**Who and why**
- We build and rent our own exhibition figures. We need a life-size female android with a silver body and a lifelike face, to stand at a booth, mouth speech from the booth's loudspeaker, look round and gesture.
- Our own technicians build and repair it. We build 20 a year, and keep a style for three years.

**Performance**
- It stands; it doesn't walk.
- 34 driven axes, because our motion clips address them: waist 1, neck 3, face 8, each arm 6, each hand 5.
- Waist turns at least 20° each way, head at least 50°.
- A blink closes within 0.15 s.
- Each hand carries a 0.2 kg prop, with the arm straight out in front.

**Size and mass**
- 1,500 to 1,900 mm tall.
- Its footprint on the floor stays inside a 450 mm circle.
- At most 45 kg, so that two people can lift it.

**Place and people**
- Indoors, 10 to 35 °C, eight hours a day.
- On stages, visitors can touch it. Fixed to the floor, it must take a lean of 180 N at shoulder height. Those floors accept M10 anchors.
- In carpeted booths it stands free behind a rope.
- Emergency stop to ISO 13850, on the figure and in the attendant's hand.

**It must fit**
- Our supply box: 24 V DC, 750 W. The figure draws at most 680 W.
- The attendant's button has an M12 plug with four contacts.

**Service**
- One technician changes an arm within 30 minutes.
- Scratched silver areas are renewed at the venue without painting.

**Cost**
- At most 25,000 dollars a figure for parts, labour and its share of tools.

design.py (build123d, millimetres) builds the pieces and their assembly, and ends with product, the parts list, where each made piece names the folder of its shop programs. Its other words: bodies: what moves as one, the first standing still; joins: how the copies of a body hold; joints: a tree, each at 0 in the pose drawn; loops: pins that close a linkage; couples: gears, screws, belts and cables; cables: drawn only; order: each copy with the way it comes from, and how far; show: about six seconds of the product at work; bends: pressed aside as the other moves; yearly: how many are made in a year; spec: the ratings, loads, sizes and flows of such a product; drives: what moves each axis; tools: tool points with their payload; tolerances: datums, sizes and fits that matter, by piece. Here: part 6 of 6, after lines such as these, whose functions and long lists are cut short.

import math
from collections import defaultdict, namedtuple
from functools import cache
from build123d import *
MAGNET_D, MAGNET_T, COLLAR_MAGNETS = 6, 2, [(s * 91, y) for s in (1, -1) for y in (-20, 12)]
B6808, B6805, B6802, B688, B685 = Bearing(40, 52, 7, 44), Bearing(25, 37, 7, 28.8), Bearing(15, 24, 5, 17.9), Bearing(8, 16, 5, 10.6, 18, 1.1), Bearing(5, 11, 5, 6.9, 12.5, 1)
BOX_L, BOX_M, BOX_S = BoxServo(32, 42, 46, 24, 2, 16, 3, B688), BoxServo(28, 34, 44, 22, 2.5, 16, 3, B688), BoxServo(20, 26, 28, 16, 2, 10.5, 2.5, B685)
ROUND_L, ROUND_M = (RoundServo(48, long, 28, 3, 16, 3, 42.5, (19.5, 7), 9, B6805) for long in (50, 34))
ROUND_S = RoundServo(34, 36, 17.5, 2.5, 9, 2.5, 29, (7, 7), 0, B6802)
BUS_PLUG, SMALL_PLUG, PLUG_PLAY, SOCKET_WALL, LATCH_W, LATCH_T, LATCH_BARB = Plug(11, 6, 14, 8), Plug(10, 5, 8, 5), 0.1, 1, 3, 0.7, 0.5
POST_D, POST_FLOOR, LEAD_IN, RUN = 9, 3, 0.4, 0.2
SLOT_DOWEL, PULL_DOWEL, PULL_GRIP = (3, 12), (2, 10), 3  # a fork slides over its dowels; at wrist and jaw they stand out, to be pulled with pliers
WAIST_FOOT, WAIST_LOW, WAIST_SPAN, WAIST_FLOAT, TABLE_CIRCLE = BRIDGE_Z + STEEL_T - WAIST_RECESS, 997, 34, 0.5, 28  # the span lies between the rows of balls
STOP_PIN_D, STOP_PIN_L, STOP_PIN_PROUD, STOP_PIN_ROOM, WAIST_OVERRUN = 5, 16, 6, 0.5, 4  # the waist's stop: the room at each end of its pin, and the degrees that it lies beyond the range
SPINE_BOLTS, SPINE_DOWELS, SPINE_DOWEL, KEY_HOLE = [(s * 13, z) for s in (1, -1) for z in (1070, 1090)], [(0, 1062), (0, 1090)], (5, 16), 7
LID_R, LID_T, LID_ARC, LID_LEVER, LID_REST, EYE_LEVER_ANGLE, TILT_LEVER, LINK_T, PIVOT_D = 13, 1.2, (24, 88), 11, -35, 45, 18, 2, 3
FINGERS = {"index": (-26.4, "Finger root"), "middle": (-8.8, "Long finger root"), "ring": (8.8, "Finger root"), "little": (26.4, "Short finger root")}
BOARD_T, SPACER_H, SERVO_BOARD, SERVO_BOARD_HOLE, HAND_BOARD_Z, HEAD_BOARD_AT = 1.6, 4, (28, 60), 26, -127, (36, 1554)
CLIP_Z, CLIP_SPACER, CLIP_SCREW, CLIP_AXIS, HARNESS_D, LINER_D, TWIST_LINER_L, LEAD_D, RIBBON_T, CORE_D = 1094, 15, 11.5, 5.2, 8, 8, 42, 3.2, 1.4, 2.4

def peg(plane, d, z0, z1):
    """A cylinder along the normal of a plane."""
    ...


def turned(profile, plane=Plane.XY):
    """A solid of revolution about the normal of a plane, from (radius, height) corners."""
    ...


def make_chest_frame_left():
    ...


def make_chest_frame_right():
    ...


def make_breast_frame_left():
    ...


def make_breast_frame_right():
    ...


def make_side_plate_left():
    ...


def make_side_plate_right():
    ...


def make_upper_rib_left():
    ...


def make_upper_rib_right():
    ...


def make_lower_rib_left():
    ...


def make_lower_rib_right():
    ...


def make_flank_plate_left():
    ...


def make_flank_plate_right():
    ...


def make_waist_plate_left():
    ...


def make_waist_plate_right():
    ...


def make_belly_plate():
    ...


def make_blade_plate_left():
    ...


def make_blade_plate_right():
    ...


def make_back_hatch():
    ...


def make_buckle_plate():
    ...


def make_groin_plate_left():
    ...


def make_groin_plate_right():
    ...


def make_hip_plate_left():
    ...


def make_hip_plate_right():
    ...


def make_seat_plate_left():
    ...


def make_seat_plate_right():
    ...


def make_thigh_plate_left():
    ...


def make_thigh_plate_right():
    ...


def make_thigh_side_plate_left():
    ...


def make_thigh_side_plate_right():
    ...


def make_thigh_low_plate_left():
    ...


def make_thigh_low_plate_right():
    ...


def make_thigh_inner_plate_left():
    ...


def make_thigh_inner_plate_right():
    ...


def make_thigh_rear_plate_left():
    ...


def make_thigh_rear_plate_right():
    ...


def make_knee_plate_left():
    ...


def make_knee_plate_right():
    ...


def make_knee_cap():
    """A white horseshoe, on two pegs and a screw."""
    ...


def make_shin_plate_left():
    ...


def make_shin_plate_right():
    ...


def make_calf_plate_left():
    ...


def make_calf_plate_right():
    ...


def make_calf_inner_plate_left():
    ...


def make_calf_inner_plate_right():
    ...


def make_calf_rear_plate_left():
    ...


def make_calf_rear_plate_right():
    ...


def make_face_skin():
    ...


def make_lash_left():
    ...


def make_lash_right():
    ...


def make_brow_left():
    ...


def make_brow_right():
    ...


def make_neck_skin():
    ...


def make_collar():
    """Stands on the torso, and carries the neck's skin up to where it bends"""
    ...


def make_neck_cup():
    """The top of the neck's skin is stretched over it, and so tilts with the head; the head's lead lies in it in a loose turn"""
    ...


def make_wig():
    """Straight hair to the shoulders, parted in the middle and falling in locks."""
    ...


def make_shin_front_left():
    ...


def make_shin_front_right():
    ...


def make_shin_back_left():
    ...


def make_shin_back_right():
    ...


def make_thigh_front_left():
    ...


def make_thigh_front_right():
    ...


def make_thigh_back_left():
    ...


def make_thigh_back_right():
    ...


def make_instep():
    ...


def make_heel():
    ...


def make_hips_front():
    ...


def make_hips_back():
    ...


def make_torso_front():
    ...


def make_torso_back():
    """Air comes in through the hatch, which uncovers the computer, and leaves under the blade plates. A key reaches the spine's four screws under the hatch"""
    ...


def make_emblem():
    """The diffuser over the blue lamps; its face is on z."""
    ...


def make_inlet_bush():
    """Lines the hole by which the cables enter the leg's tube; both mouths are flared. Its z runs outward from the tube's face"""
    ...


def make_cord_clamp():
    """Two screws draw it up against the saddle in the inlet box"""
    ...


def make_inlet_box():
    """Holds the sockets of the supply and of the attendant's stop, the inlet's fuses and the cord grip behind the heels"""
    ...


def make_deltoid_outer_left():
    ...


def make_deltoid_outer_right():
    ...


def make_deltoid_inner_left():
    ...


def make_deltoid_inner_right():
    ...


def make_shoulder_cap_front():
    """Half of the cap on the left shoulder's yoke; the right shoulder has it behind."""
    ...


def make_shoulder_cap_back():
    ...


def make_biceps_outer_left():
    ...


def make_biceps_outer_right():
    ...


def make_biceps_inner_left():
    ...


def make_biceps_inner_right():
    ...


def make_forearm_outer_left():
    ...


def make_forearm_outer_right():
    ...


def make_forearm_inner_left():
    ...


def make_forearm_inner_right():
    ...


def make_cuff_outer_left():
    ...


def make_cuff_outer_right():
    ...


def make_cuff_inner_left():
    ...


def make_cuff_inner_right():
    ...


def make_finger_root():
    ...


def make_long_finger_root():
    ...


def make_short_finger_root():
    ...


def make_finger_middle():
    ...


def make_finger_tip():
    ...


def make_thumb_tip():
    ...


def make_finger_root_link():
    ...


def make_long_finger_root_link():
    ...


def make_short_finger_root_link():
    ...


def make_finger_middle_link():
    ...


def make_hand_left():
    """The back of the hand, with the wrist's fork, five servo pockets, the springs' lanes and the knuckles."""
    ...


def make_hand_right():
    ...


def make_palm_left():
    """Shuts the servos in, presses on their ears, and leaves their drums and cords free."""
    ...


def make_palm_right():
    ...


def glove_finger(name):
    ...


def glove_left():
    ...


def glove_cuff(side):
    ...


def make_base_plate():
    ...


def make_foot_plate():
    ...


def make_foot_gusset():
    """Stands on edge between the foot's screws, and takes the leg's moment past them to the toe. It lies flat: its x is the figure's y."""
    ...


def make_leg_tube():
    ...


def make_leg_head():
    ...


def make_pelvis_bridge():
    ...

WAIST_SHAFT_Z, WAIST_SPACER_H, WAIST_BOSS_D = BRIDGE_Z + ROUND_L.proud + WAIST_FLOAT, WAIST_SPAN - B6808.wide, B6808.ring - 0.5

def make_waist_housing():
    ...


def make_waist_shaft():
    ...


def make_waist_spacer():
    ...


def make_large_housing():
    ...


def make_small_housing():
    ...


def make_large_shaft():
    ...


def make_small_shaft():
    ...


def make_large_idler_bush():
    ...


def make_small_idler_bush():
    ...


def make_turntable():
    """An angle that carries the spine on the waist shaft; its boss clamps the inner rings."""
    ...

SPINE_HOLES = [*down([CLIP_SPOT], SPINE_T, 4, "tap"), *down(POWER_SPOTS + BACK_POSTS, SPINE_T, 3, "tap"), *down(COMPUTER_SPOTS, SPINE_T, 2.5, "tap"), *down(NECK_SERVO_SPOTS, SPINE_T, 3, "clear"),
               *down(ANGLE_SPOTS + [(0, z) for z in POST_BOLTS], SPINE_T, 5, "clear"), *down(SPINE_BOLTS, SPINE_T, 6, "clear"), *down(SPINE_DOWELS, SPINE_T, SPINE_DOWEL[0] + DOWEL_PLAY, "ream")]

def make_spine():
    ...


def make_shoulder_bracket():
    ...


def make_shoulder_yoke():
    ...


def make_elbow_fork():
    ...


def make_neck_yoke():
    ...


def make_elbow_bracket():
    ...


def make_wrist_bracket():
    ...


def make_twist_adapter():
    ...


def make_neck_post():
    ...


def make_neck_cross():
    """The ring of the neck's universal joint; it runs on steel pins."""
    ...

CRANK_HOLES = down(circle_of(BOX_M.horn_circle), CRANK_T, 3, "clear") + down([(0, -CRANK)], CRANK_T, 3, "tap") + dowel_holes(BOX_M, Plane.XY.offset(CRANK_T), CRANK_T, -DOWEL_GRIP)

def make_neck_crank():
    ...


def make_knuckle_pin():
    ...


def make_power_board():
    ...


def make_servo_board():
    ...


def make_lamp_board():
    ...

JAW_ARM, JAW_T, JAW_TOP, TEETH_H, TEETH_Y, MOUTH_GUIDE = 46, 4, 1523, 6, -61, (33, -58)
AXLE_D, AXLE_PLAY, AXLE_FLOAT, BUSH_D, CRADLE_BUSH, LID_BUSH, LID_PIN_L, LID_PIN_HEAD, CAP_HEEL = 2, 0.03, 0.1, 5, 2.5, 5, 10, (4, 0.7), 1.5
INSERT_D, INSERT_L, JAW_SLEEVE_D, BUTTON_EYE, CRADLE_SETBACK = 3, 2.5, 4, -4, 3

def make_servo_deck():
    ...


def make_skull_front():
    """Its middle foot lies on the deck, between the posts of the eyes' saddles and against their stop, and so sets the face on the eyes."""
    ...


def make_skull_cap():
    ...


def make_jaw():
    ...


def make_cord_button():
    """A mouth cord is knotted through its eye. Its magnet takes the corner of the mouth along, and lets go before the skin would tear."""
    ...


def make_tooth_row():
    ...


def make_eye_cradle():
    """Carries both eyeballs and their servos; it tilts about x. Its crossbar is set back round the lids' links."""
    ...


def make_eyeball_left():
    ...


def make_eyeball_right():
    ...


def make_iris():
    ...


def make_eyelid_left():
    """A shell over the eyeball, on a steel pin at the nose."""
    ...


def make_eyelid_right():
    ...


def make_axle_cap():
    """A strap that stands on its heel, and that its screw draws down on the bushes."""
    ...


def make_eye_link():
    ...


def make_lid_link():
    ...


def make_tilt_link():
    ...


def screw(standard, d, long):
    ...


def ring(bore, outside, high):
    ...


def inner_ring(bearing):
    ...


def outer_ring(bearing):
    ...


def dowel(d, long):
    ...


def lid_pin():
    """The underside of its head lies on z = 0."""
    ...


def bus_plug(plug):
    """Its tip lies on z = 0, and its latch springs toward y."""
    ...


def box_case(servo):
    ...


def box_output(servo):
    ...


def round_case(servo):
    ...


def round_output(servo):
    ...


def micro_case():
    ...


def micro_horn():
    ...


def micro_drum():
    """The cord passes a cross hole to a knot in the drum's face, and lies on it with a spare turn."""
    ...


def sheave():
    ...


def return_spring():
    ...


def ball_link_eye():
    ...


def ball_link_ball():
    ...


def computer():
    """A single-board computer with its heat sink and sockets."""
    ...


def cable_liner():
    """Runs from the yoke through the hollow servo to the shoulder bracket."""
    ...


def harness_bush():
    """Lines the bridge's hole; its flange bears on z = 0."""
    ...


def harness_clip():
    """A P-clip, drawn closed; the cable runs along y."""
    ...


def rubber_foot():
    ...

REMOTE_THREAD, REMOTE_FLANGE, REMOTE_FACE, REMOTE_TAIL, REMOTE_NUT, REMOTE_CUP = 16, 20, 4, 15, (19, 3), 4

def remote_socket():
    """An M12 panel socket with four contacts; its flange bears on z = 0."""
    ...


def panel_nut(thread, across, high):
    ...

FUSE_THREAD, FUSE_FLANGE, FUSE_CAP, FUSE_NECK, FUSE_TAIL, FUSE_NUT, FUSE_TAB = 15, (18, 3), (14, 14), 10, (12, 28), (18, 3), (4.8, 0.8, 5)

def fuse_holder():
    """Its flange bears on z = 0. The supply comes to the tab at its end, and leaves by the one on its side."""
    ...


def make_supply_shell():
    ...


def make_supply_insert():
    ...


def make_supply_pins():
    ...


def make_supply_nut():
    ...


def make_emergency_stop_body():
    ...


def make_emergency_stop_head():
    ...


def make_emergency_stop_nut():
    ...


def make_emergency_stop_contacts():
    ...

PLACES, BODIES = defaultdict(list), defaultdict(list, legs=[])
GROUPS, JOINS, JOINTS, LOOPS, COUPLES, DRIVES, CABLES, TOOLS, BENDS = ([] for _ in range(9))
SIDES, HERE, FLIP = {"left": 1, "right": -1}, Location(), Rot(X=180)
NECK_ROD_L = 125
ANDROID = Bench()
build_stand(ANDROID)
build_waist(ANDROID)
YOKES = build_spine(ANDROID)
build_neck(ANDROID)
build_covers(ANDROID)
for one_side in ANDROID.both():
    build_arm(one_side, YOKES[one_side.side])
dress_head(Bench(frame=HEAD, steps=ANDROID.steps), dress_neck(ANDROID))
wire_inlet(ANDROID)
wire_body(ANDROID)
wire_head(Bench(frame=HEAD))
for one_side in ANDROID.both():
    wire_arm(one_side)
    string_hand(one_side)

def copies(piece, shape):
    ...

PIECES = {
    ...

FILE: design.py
    **{f"{hair} {side}": {"bought": f"false {hair.lower()} strip", "material": "fabric", "finish": finish, "grams": 0.1} for hair, finish in (("Lash", "black paint"), ("Brow", "#4a342c paint")) for side in SIDES},
}


# The dowel holes in laser-cut plates keep their distance, and the waist's spacer is as long as the housing's shoulder, so that clamping the inner rings doesn't load the balls.
DOWEL_POSITION, RING_PLACE = 0.04, 0.015
DOWELLED = {"Spine": SPINE_HOLES, "Neck crank": CRANK_HOLES}


def between_rings(d, low):
    """Two faces that bear on the waist's rings, at a diameter; the lower one is the datum."""
    return {"datums": [[d / 2, 0, low]], "features": [{"at": [d / 2, 0, z], "place": RING_PLACE} for z in (low, low + WAIST_SPACER_H)]}


TOLERANCES = {**{piece: {"features": [{"at": list(Vector(h.at) + h.along * h.depth / 2), "d": h.size, "position": DOWEL_POSITION} for h in holes if h.kind == "ream"]} for piece, holes in DOWELLED.items()},
              "Waist spacer": between_rings((WAIST_BOSS_D + B6808.bore) / 2, 0), "Waist housing": between_rings(B6808.outside - 1.5, WAIST_LOW + B6808.wide - WAIST_FOOT)}


def grasp(thumb, step):
    """The left hand's digits, each closed a step further than the one before it."""
    return {f"left {digit} 1": thumb + k * step for k, digit in enumerate(("thumb", *FINGERS))}


SHOW = [{"light": True, "move": {"waist": -16, "head turn": -22, "jaw": 10, "right shoulder pitch": 45, "right shoulder roll": 25, "right arm twist": 5, "right elbow": 95, "right forearm twist": 60, "right wrist": 5,
                                 "left shoulder pitch": 3, "left shoulder roll": -15, "left arm twist": 4, "left elbow": -60, "left forearm twist": -10, "left wrist": -4}, "seconds": 2},
        {"move": {"right arm twist": 35, "right wrist": -25, "jaw": 0, "left lid": 50, "right lid": 50, "left eye turn": -15, "right eye turn": -14, "head turn": -12, "neck pitch": 8,
                  **grasp(40, 4), "left thumb 1": -10}, "seconds": 0.8},
        {"move": {"right arm twist": -20, "right wrist": 25, "jaw": 10, "left lid": 0, "right lid": 0, "left eye turn": 15, "right eye turn": 14, "eye tilt": 8, "head turn": 0, "neck pitch": -2, "neck roll": -5,
                  "left mouth corner": 100, "right mouth corner": 100, **grasp(-9, 2)}, "seconds": 0.8},
        {"move": {"waist": 18, "head turn": 10, "jaw": 0, "right shoulder pitch": 10, "right shoulder roll": 8, "right arm twist": 0, "right elbow": 25, "right forearm twist": 0, "right wrist": 0,
                  "left shoulder pitch": 40, "left shoulder roll": 10, "left arm twist": 35, "left elbow": -45, "left forearm twist": 40, "left wrist": -20}, "seconds": 2.4}]

if __name__ == "__main__":
    assembly = Compound(children=[
        *copies("Base plate", make_base_plate()),  # Base plate
        *copies("Rubber foot", rubber_foot()),  # Rubber foot
        *copies("Foot plate", make_foot_plate()),  # Foot plate
        *copies("Leg tube", make_leg_tube()),  # Leg tube
        *copies("Foot gusset", make_foot_gusset()),  # Foot gusset
        *copies("Leg head", make_leg_head()),  # Leg head
        *copies("Inlet bush", make_inlet_bush()),  # Inlet bush
        *copies("Instep", make_instep()),  # Instep
        *copies("Button screw M3x8", screw("ISO7380", 3, 8)),  # Button screw M3x8
        *copies("Heel", make_heel()),  # Heel
        *copies("Shin front left", make_shin_front_left()),  # Shin front left
        *copies("Shin back left", make_shin_back_left()),  # Shin back left
        *copies("Thigh front left", make_thigh_front_left()),  # Thigh front left
        *copies("Thigh back left", make_thigh_back_left()),  # Thigh back left
        *copies("Calf rear plate left", make_calf_rear_plate_left()),  # Calf rear plate left
        *copies("Tapping screw 2.2x6.5", screw("TAPPING", 2.2, 6.5)),  # Tapping screw 2.2x6.5
        *copies("Calf plate left", make_calf_plate_left()),  # Calf plate left
        *copies("Calf inner plate left", make_calf_inner_plate_left()),  # Calf inner plate left
        *copies("Shin plate left", make_shin_plate_left()),  # Shin plate left
        *copies("Thigh inner plate left", make_thigh_inner_plate_left()),  # Thigh inner plate left
        *copies("Thigh low plate left", make_thigh_low_plate_left()),  # Thigh low plate left
        *copies("Knee plate left", make_knee_plate_left()),  # Knee plate left
        *copies("Knee cap", make_knee_cap()),  # Knee cap
        *copies("Shin front right", make_shin_front_right()),  # Shin front right
        *copies("Shin back right", make_shin_back_right()),  # Shin back right
        *copies("Thigh front right", make_thigh_front_right()),  # Thigh front right
        *copies("Thigh back right", make_thigh_back_right()),  # Thigh back right
        *copies("Calf rear plate right", make_calf_rear_plate_right()),  # Calf rear plate right
        *copies("Calf plate right", make_calf_plate_right()),  # Calf plate right
        *copies("Calf inner plate right", make_calf_inner_plate_right()),  # Calf inner plate right
        *copies("Shin plate right", make_shin_plate_right()),  # Shin plate right
        *copies("Thigh inner plate right", make_thigh_inner_plate_right()),  # Thigh inner plate right
        *copies("Thigh low plate right", make_thigh_low_plate_right()),  # Thigh low plate right
        *copies("Knee plate right", make_knee_plate_right()),  # Knee plate right
        *copies("Countersunk screw M8x25", screw("ISO10642", 8, 25)),  # Countersunk screw M8x25
        *copies("Inlet box", make_inlet_box()),  # Inlet box
        *copies("Supply socket", make_supply_shell()),  # Supply socket
        *copies("Socket insert", make_supply_insert()),  # Socket insert
        *copies("Socket pins", make_supply_pins()),  # Socket pins
        *copies("Socket nut", make_supply_nut()),  # Socket nut
        *copies("Remote stop socket", remote_socket()),  # Remote stop socket
        *copies("Remote stop nut", panel_nut(REMOTE_THREAD, *REMOTE_NUT)),  # Remote stop nut
        *copies("Fuse holder", fuse_holder()),  # Fuse holder
        *copies("Fuse holder nut", panel_nut(FUSE_THREAD, *FUSE_NUT)),  # Fuse holder nut
        *copies("Cord clamp", make_cord_clamp()),  # Cord clamp
        *copies("Tapping screw 2.9x16", screw("TAPPING", 2.9, 16)),  # Tapping screw 2.9x16
        *copies("Stop button", make_emergency_stop_body()),  # Stop button
        *copies("Stop button head", make_emergency_stop_head()),  # Stop button head
        *copies("Stop button nut", make_emergency_stop_nut()),  # Stop button nut
        *copies("Stop button contacts", make_emergency_stop_contacts()),  # Stop button contacts
        *copies("Button screw M4x10", screw("ISO7380", 4, 10)),  # Button screw M4x10
        *copies("Pelvis bridge", make_pelvis_bridge()),  # Pelvis bridge
        *copies("Harness bush", harness_bush()),  # Harness bush
        *copies("Large round servo", round_case(ROUND_L)),  # Large round servo
        *copies("Large round servo flange", round_output(ROUND_L)),  # Large round servo flange
        *copies("Bus plug", bus_plug(BUS_PLUG)),  # Bus plug
        *copies("Countersunk screw M3x16", screw("ISO10642", 3, 16)),  # Countersunk screw M3x16
        *copies("Waist housing", make_waist_housing()),  # Waist housing
        *copies("Cap screw M4x20", screw("ISO4762", 4, 20)),  # Cap screw M4x20
        *copies("Waist shaft", make_waist_shaft()),  # Waist shaft
        *copies("Dowel 3x10", dowel(3, 10)),  # Dowel 3x10
        *copies("Dowel 3x12", dowel(*SLOT_DOWEL)),  # Dowel 3x12
        *copies("Waist spacer", make_waist_spacer()),  # Waist spacer
        *copies("Waist stop pin", dowel(STOP_PIN_D, STOP_PIN_L)),  # Waist stop pin
        *copies("Bearing 6808 outer ring", outer_ring(B6808)),  # Bearing 6808 outer ring
        *copies("Bearing 6808 inner ring", inner_ring(B6808)),  # Bearing 6808 inner ring
        *copies("Cap screw M8x20", screw("ISO4762", 8, 20)),  # Cap screw M8x20
        *copies("Spine", make_spine()),  # Spine
        *copies("Turntable", make_turntable()),  # Turntable
        *copies("Dowel 5x16", dowel(*SPINE_DOWEL)),  # Dowel 5x16
        *copies("Cap screw M5x25", screw("ISO4762", 5, 25)),  # Cap screw M5x25
        *copies("Cap screw M6x25", screw("ISO4762", 6, 25)),  # Cap screw M6x25
        *copies("Spacer M3", ring(3.2, 6, SPACER_H)),  # Spacer M3
        *copies("Power board", make_power_board()),  # Power board
        *copies("Cap screw M3x10", screw("ISO4762", 3, 10)),  # Cap screw M3x10
        *copies("Spacer M2.5", ring(2.7, 5, SPACER_H)),  # Spacer M2.5
        *copies("Computer", computer()),  # Computer
        *copies("Cap screw M2.5x10", screw("ISO4762", 2.5, 10)),  # Cap screw M2.5x10
        *copies("Spacer M4", ring(4.3, 8, CLIP_SPACER)),  # Spacer M4
        *copies("Harness clip", harness_clip()),  # Harness clip
        *copies("Button screw M4x25", screw("ISO7380", 4, 25)),  # Button screw M4x25
        *copies("Neck post", make_neck_post()),  # Neck post
        *copies("Cap screw M5x20", screw("ISO4762", 5, 20)),  # Cap screw M5x20
        *copies("Neck cross", make_neck_cross()),  # Neck cross
        *copies("Dowel 5x24", dowel(5, 24)),  # Dowel 5x24
        *copies("Shoulder bracket", make_shoulder_bracket()),  # Shoulder bracket
        *copies("Large housing", make_large_housing()),  # Large housing
        *copies("Bearing 6805 outer ring", outer_ring(B6805)),  # Bearing 6805 outer ring
        *copies("Bearing 6805 inner ring", inner_ring(B6805)),  # Bearing 6805 inner ring
        *copies("Button screw M3x25", screw("ISO7380", 3, 25)),  # Button screw M3x25
        *copies("Large shaft", make_large_shaft()),  # Large shaft
        *copies("Shoulder yoke", make_shoulder_yoke()),  # Shoulder yoke
        *copies("Cap screw M3x30", screw("ISO4762", 3, 30)),  # Cap screw M3x30
        *copies("Cable liner", cable_liner()),  # Cable liner
        *copies("Cap screw M5x16", screw("ISO4762", 5, 16)),  # Cap screw M5x16
        *copies("Small round servo", round_case(ROUND_S)),  # Small round servo
        *copies("Small round servo flange", round_output(ROUND_S)),  # Small round servo flange
        *copies("Small housing", make_small_housing()),  # Small housing
        *copies("Bearing 6802 outer ring", outer_ring(B6802)),  # Bearing 6802 outer ring
        *copies("Bearing 6802 inner ring", inner_ring(B6802)),  # Bearing 6802 inner ring
        *copies("Button screw M2.5x20", screw("ISO7380", 2.5, 20)),  # Button screw M2.5x20
        *copies("Small shaft", make_small_shaft()),  # Small shaft
        *copies("Dowel 2x6", dowel(2, 6)),  # Dowel 2x6
        *copies("Dowel 2x10", dowel(*PULL_DOWEL)),  # Dowel 2x10
        *copies("Neck yoke", make_neck_yoke()),  # Neck yoke

        *copies("Cap screw M2.5x25", screw("ISO4762", 2.5, 25)),  # Cap screw M2.5x25
        *copies("Dowel 5x10", dowel(5, 10)),  # Dowel 5x10
        *copies("Push rod", peg(Plane.XY, 4, -NECK_ROD_L, 0)),  # Push rod
        *copies("Ball link", ball_link_eye()),  # Ball link
        *copies("Link ball", ball_link_ball()),  # Link ball
        *copies("Medium box servo", box_case(BOX_M)),  # Medium box servo
        *copies("Medium box servo flange", box_output(BOX_M)),  # Medium box servo flange
        *copies("Neck crank", make_neck_crank()),  # Neck crank
        *copies("Button screw M3x10", screw("ISO7380", 3, 10)),  # Button screw M3x10
        *copies("Cap screw M3x12", screw("ISO4762", 3, 12)),  # Cap screw M3x12
        *copies("Cap screw M3x16", screw("ISO4762", 3, 16)),  # Cap screw M3x16
        *copies("Hips back", make_hips_back()),  # Hips back
        *copies("Hips front", make_hips_front()),  # Hips front
        *copies("Torso back", make_torso_back()),  # Torso back
        *copies("Torso front", make_torso_front()),  # Torso front
        *copies("Emblem", make_emblem()),  # Emblem
        *copies("Lamp board", make_lamp_board()),  # Lamp board
        *copies("Tapping screw 2.2x16", screw("TAPPING", 2.2, 16)),  # Tapping screw 2.2x16
        *copies("Tapping screw 2.9x13", screw("TAPPING", 2.9, 13)),  # Tapping screw 2.9x13
        *copies("Buckle plate", make_buckle_plate()),  # Buckle plate
        *copies("Belly plate", make_belly_plate()),  # Belly plate
        *copies("Back hatch", make_back_hatch()),  # Back hatch
        *copies("Groin plate left", make_groin_plate_left()),  # Groin plate left
        *copies("Hip plate left", make_hip_plate_left()),  # Hip plate left
        *copies("Seat plate left", make_seat_plate_left()),  # Seat plate left
        *copies("Thigh rear plate left", make_thigh_rear_plate_left()),  # Thigh rear plate left
        *copies("Thigh plate left", make_thigh_plate_left()),  # Thigh plate left
        *copies("Thigh side plate left", make_thigh_side_plate_left()),  # Thigh side plate left
        *copies("Chest frame left", make_chest_frame_left()),  # Chest frame left
        *copies("Breast frame left", make_breast_frame_left()),  # Breast frame left
        *copies("Side plate left", make_side_plate_left()),  # Side plate left
        *copies("Upper rib left", make_upper_rib_left()),  # Upper rib left
        *copies("Lower rib left", make_lower_rib_left()),  # Lower rib left
        *copies("Flank plate left", make_flank_plate_left()),  # Flank plate left
        *copies("Waist plate left", make_waist_plate_left()),  # Waist plate left
        *copies("Blade plate left", make_blade_plate_left()),  # Blade plate left
        *copies("Groin plate right", make_groin_plate_right()),  # Groin plate right
        *copies("Hip plate right", make_hip_plate_right()),  # Hip plate right
        *copies("Seat plate right", make_seat_plate_right()),  # Seat plate right
        *copies("Thigh rear plate right", make_thigh_rear_plate_right()),  # Thigh rear plate right
        *copies("Thigh plate right", make_thigh_plate_right()),  # Thigh plate right
        *copies("Thigh side plate right", make_thigh_side_plate_right()),  # Thigh side plate right
        *copies("Chest frame right", make_chest_frame_right()),  # Chest frame right
        *copies("Breast frame right", make_breast_frame_right()),  # Breast frame right
        *copies("Side plate right", make_side_plate_right()),  # Side plate right
        *copies("Upper rib right", make_upper_rib_right()),  # Upper rib right
        *copies("Lower rib right", make_lower_rib_right()),  # Lower rib right
        *copies("Flank plate right", make_flank_plate_right()),  # Flank plate right
        *copies("Waist plate right", make_waist_plate_right()),  # Waist plate right
        *copies("Blade plate right", make_blade_plate_right()),  # Blade plate right
        *copies("Large box servo", box_case(BOX_L)),  # Large box servo
        *copies("Large box servo flange", box_output(BOX_L)),  # Large box servo flange
        *copies("Twist adapter", make_twist_adapter()),  # Twist adapter
        *copies("Countersunk screw M3x10", screw("ISO10642", 3, 10)),  # Countersunk screw M3x10
        *copies("Medium round servo", round_case(ROUND_M)),  # Medium round servo
        *copies("Medium round servo flange", round_output(ROUND_M)),  # Medium round servo flange
        *copies("Elbow bracket", make_elbow_bracket()),  # Elbow bracket
        *copies("Twist liner", ring(LINER_D - 2, LINER_D, TWIST_LINER_L)),  # Twist liner
        *copies("Cap screw M3x35", screw("ISO4762", 3, 35)),  # Cap screw M3x35
        *copies("Deltoid inner left", make_deltoid_inner_left()),  # Deltoid inner left
        *copies("Deltoid outer left", make_deltoid_outer_left()),  # Deltoid outer left
        *copies("Biceps inner left", make_biceps_inner_left()),  # Biceps inner left
        *copies("Biceps outer left", make_biceps_outer_left()),  # Biceps outer left
        *copies("Elbow fork", make_elbow_fork()),  # Elbow fork
        *copies("Cap screw M2.5x12", screw("ISO4762", 2.5, 12)),  # Cap screw M2.5x12
        *copies("Wrist bracket", make_wrist_bracket()),  # Wrist bracket
        *copies("Servo board", make_servo_board()),  # Servo board
        *copies("Cap screw M2.5x8", screw("ISO4762", 2.5, 8)),  # Cap screw M2.5x8
        *copies("Small box servo", box_case(BOX_S)),  # Small box servo
        *copies("Small box servo flange", box_output(BOX_S)),  # Small box servo flange
        *copies("Small bus plug", bus_plug(SMALL_PLUG)),  # Small bus plug
        *copies("Countersunk screw M2.5x8", screw("ISO10642", 2.5, 8)),  # Countersunk screw M2.5x8
        *copies("Cuff inner left", make_cuff_inner_left()),  # Cuff inner left
        *copies("Button screw M2.5x6", screw("ISO7380", 2.5, 6)),  # Button screw M2.5x6
        *copies("Cuff outer left", make_cuff_outer_left()),  # Cuff outer left
        *copies("Hand left", make_hand_left()),  # Hand left
        *copies("Micro servo", micro_case()),  # Micro servo
        *copies("Micro servo drum", micro_drum()),  # Micro servo drum
        *copies("Finger root", make_finger_root()),  # Finger root
        *copies("Thumb tip", make_thumb_tip()),  # Thumb tip
        *copies("Dowel 2x14", dowel(2, 14)),  # Dowel 2x14
        *copies("Dowel 2x16", dowel(2, 16)),  # Dowel 2x16
        *copies("Finger middle", make_finger_middle()),  # Finger middle
        *copies("Finger tip", make_finger_tip()),  # Finger tip
        *copies("Dowel 2x12", dowel(2, 12)),  # Dowel 2x12
        *copies("Long finger root", make_long_finger_root()),  # Long finger root
        *copies("Short finger root", make_short_finger_root()),  # Short finger root
        *copies("Knuckle pin", make_knuckle_pin()),  # Knuckle pin
        *copies("Return spring", return_spring()),  # Return spring
        *copies("Thumb sheave", sheave()),  # Thumb sheave
        *copies("Dowel 2x8", dowel(2, 8)),  # Dowel 2x8
        *copies("Finger root link", make_finger_root_link()),  # Finger root link
        *copies("Long finger root link", make_long_finger_root_link()),  # Long finger root link
        *copies("Short finger root link", make_short_finger_root_link()),  # Short finger root link
        *copies("Finger middle link", make_finger_middle_link()),  # Finger middle link
        *copies("Glove finger root", glove_finger("Finger root")),  # Glove finger root
        *copies("Glove long finger root", glove_finger("Long finger root")),  # Glove long finger root
        *copies("Glove short finger root", glove_finger("Short finger root")),  # Glove short finger root
        *copies("Glove finger middle", glove_finger("Finger middle")),  # Glove finger middle
        *copies("Glove finger tip", glove_finger("Finger tip")),  # Glove finger tip
        *copies("Glove thumb tip", glove_finger("Thumb tip")),  # Glove thumb tip
        *copies("Glove left", glove_left()),  # Glove left
        *copies("Glove right", mirror(glove_left(), Plane.YZ)),  # Glove right
        *copies("Glove cuff left", glove_cuff("left")),  # Glove cuff left
        *copies("Glove cuff right", glove_cuff("right")),  # Glove cuff right
        *copies("Palm left", make_palm_left()),  # Palm left
        *copies("Tapping screw 2.2x9.5", screw("TAPPING", 2.2, 9.5)),  # Tapping screw 2.2x9.5
        *copies("Button screw M2.5x8", screw("ISO7380", 2.5, 8)),  # Button screw M2.5x8
        *copies("Bearing F685 outer ring", outer_ring(B685)),  # Bearing F685 outer ring
        *copies("Bearing F685 inner ring", inner_ring(B685)),  # Bearing F685 inner ring
        *copies("Small idler bush", make_small_idler_bush()),  # Small idler bush
        *copies("Countersunk screw M2.5x12", screw("ISO10642", 2.5, 12)),  # Countersunk screw M2.5x12
        *copies("Bearing F688 outer ring", outer_ring(B688)),  # Bearing F688 outer ring
        *copies("Bearing F688 inner ring", inner_ring(B688)),  # Bearing F688 inner ring
        *copies("Large idler bush", make_large_idler_bush()),  # Large idler bush
        *copies("Countersunk screw M4x12", screw("ISO10642", 4, 12)),  # Countersunk screw M4x12
        *copies("Forearm inner left", make_forearm_inner_left()),  # Forearm inner left
        *copies("Forearm outer left", make_forearm_outer_left()),  # Forearm outer left
        *copies("Shoulder cap front", make_shoulder_cap_front()),  # Shoulder cap front
        *copies("Shoulder cap back", make_shoulder_cap_back()),  # Shoulder cap back
        *copies("Deltoid inner right", make_deltoid_inner_right()),  # Deltoid inner right
        *copies("Deltoid outer right", make_deltoid_outer_right()),  # Deltoid outer right
        *copies("Biceps inner right", make_biceps_inner_right()),  # Biceps inner right
        *copies("Biceps outer right", make_biceps_outer_right()),  # Biceps outer right
        *copies("Cuff inner right", make_cuff_inner_right()),  # Cuff inner right
        *copies("Cuff outer right", make_cuff_outer_right()),  # Cuff outer right
        *copies("Hand right", make_hand_right()),  # Hand right
        *copies("Palm right", make_palm_right()),  # Palm right
        *copies("Forearm inner right", make_forearm_inner_right()),  # Forearm inner right
        *copies("Forearm outer right", make_forearm_outer_right()),  # Forearm outer right
        *copies("Neck skin", make_neck_skin()),  # Neck skin
        *copies("Collar", make_collar()),  # Collar
        *copies("Neck cup", make_neck_cup()),  # Neck cup
        *copies("Magnet", peg(Plane.XY, MAGNET_D, 0, MAGNET_T)),  # Magnet
        *copies("Servo deck", make_servo_deck()),  # Servo deck
        *copies("Tooth row", make_tooth_row()),  # Tooth row
        *copies("Micro servo horn", micro_horn()),  # Micro servo horn
        *copies("Lid link", make_lid_link()),  # Lid link
        *copies("Pivot sleeve", ring(2.1, PIVOT_D, LINK_T + 2 * RUN)),  # Pivot sleeve
        *copies("Cap screw M2x5", screw("ISO4762", 2, 5)),  # Cap screw M2x5
        *copies("Button screw M2.5x10", screw("ISO7380", 2.5, 10)),  # Button screw M2.5x10
        *copies("Eye cradle", make_eye_cradle()),  # Eye cradle
        *copies("Insert", turned([(1, 0), (INSERT_D / 2, 0), (INSERT_D / 2, -INSERT_L), (1, -INSERT_L)])),  # Insert
        *copies("Eyeball left", make_eyeball_left()),  # Eyeball left
        *copies("Dowel 2x24", dowel(2, 24)),  # Dowel 2x24
        *copies("Iris", make_iris()),  # Iris
        *copies("Eye link", make_eye_link()),  # Eye link
        *copies("Eyeball right", make_eyeball_right()),  # Eyeball right
        *copies("Tilt link", make_tilt_link()),  # Tilt link
        *copies("Eyelid left", make_eyelid_left()),  # Eyelid left
        *copies("Axle cap", make_axle_cap()),  # Axle cap
        *copies("Cradle bush", ring(AXLE_D + AXLE_PLAY, BUSH_D, CRADLE_BUSH)),  # Cradle bush
        *copies("Lid bush", ring(AXLE_D + AXLE_PLAY, BUSH_D, LID_BUSH)),  # Lid bush
        *copies("Lid pin", lid_pin()),  # Lid pin
        *copies("Eyelid right", make_eyelid_right()),  # Eyelid right
        *copies("Skull front", make_skull_front()),  # Skull front
        *copies("Tapping screw 2.9x9.5", screw("TAPPING", 2.9, 9.5)),  # Tapping screw 2.9x9.5
        *copies("Jaw", make_jaw()),  # Jaw
        *copies("Jaw sleeve", ring(3, JAW_SLEEVE_D, JAW_T + 2 * RUN)),  # Jaw sleeve
        *copies("Skull cap", make_skull_cap()),  # Skull cap
        *copies("Face skin", make_face_skin()),  # Face skin
        *copies("Cord button", make_cord_button()),  # Cord button
        *copies("Lash left", make_lash_left()),  # Lash left
        *copies("Lash right", make_lash_right()),  # Lash right
        *copies("Brow left", make_brow_left()),  # Brow left
        *copies("Brow right", make_brow_right()),  # Brow right
        *copies("Wig", make_wig()),  # Wig
    ])

product = {
    "name": "Exhibition android", "yearly": 20, "pieces": PIECES, "bodies": dict(BODIES), "joins": JOINS, "joints": JOINTS, "loops": LOOPS, "couples": COUPLES, "drives": DRIVES, "tools": TOOLS, "bends": BENDS,
    # Rails. A 24 V 750 W supply (31 A) with its own mains fuse and earth stands outside and feeds the supply socket, two 25 A pins to a pole.
    # In the inlet box each plus core of the harness (4 x 1.5 mm2) has a 15 A fuse. The harness leaves through a cord grip, and rises through a bush in the right leg's tube to the power board.
    #   24 V logic, 2 A fuse, always on: the computer (10 W, worked by Wi-Fi) and the lamp board (40 mA), each on its own lead, the board's controller and the stop circuit.
    #   24 V motor, 30 A fuse, through two 30 A relays in series, precharged and read back. With every motor stalled it carries 27.5 A, in six branches:
    #     each arm, 7 A, 7.5 A fuse: roll 2.4 A, twist 1.5, elbow 1, forearm twist 0.7, wrist 0.4, and the hand's servo board 1;
    #     each side of the chest, 4 A, 5 A fuse: neck servo 1 A, shoulder pitch 3;  waist, 3 A, 4 A fuse;  head, 2.5 A, 3 A fuse: turn 0.7 A, jaw 0.4, and the face's servo board 1.4.
    #   6 V: each of the three servo boards makes its own, 6 A behind a 2 A fuse, and measures it: five micro servos in a hand stall at 3.5 A, seven in the head at 4.9 A. Each has its own flat lead and plug.
    # Stop: two channels, each through one contact of the button on the hips and one of the attendant's button, which plugs into the M12 socket at the base; each channel feeds one relay's coil.
    # When the rail returns, no servo moves until the computer tells it to.
    # Bus servos hold their own driver and absolute encoder, and all take 24 V and RS-485 on a four-core lead (2 x 0.5 and 2 x 0.14 mm2), so a branch's return carries no more than its fuse passes.
    # On the power and servo boards, each plug that carries the RS-485 pair has a TVS array to ground beside it.
    # Each servo has a socket in and a socket out, joined inside it. Leads run from one to the next, one core to a crimp, on 8 A contacts, as far as the servo boards' inputs.
    # Wrist and jaw hang behind their board's 2 A fuse, on a flat lead (4 x 0.2 mm2) with 2 and 3 A contacts. Micro servos hold a potentiometer.
    # A lead's contacts are threaded through liners and hollow shafts, and then snapped into their housing. An arm unplugs at its roll servo, under the outer deltoid shell.
    # No joint has a brake: an arm without power sinks against its gearing and its servos' shorted motors. The servos' current limits keep the joints under their rated torque among the public.
    "cables": CABLES,
    "order": GROUPS + ANDROID.steps, "show": SHOW, "tolerances": TOLERANCES,
    "spec": {"grams": 38000, "volts": 24, "watts": 680},
}
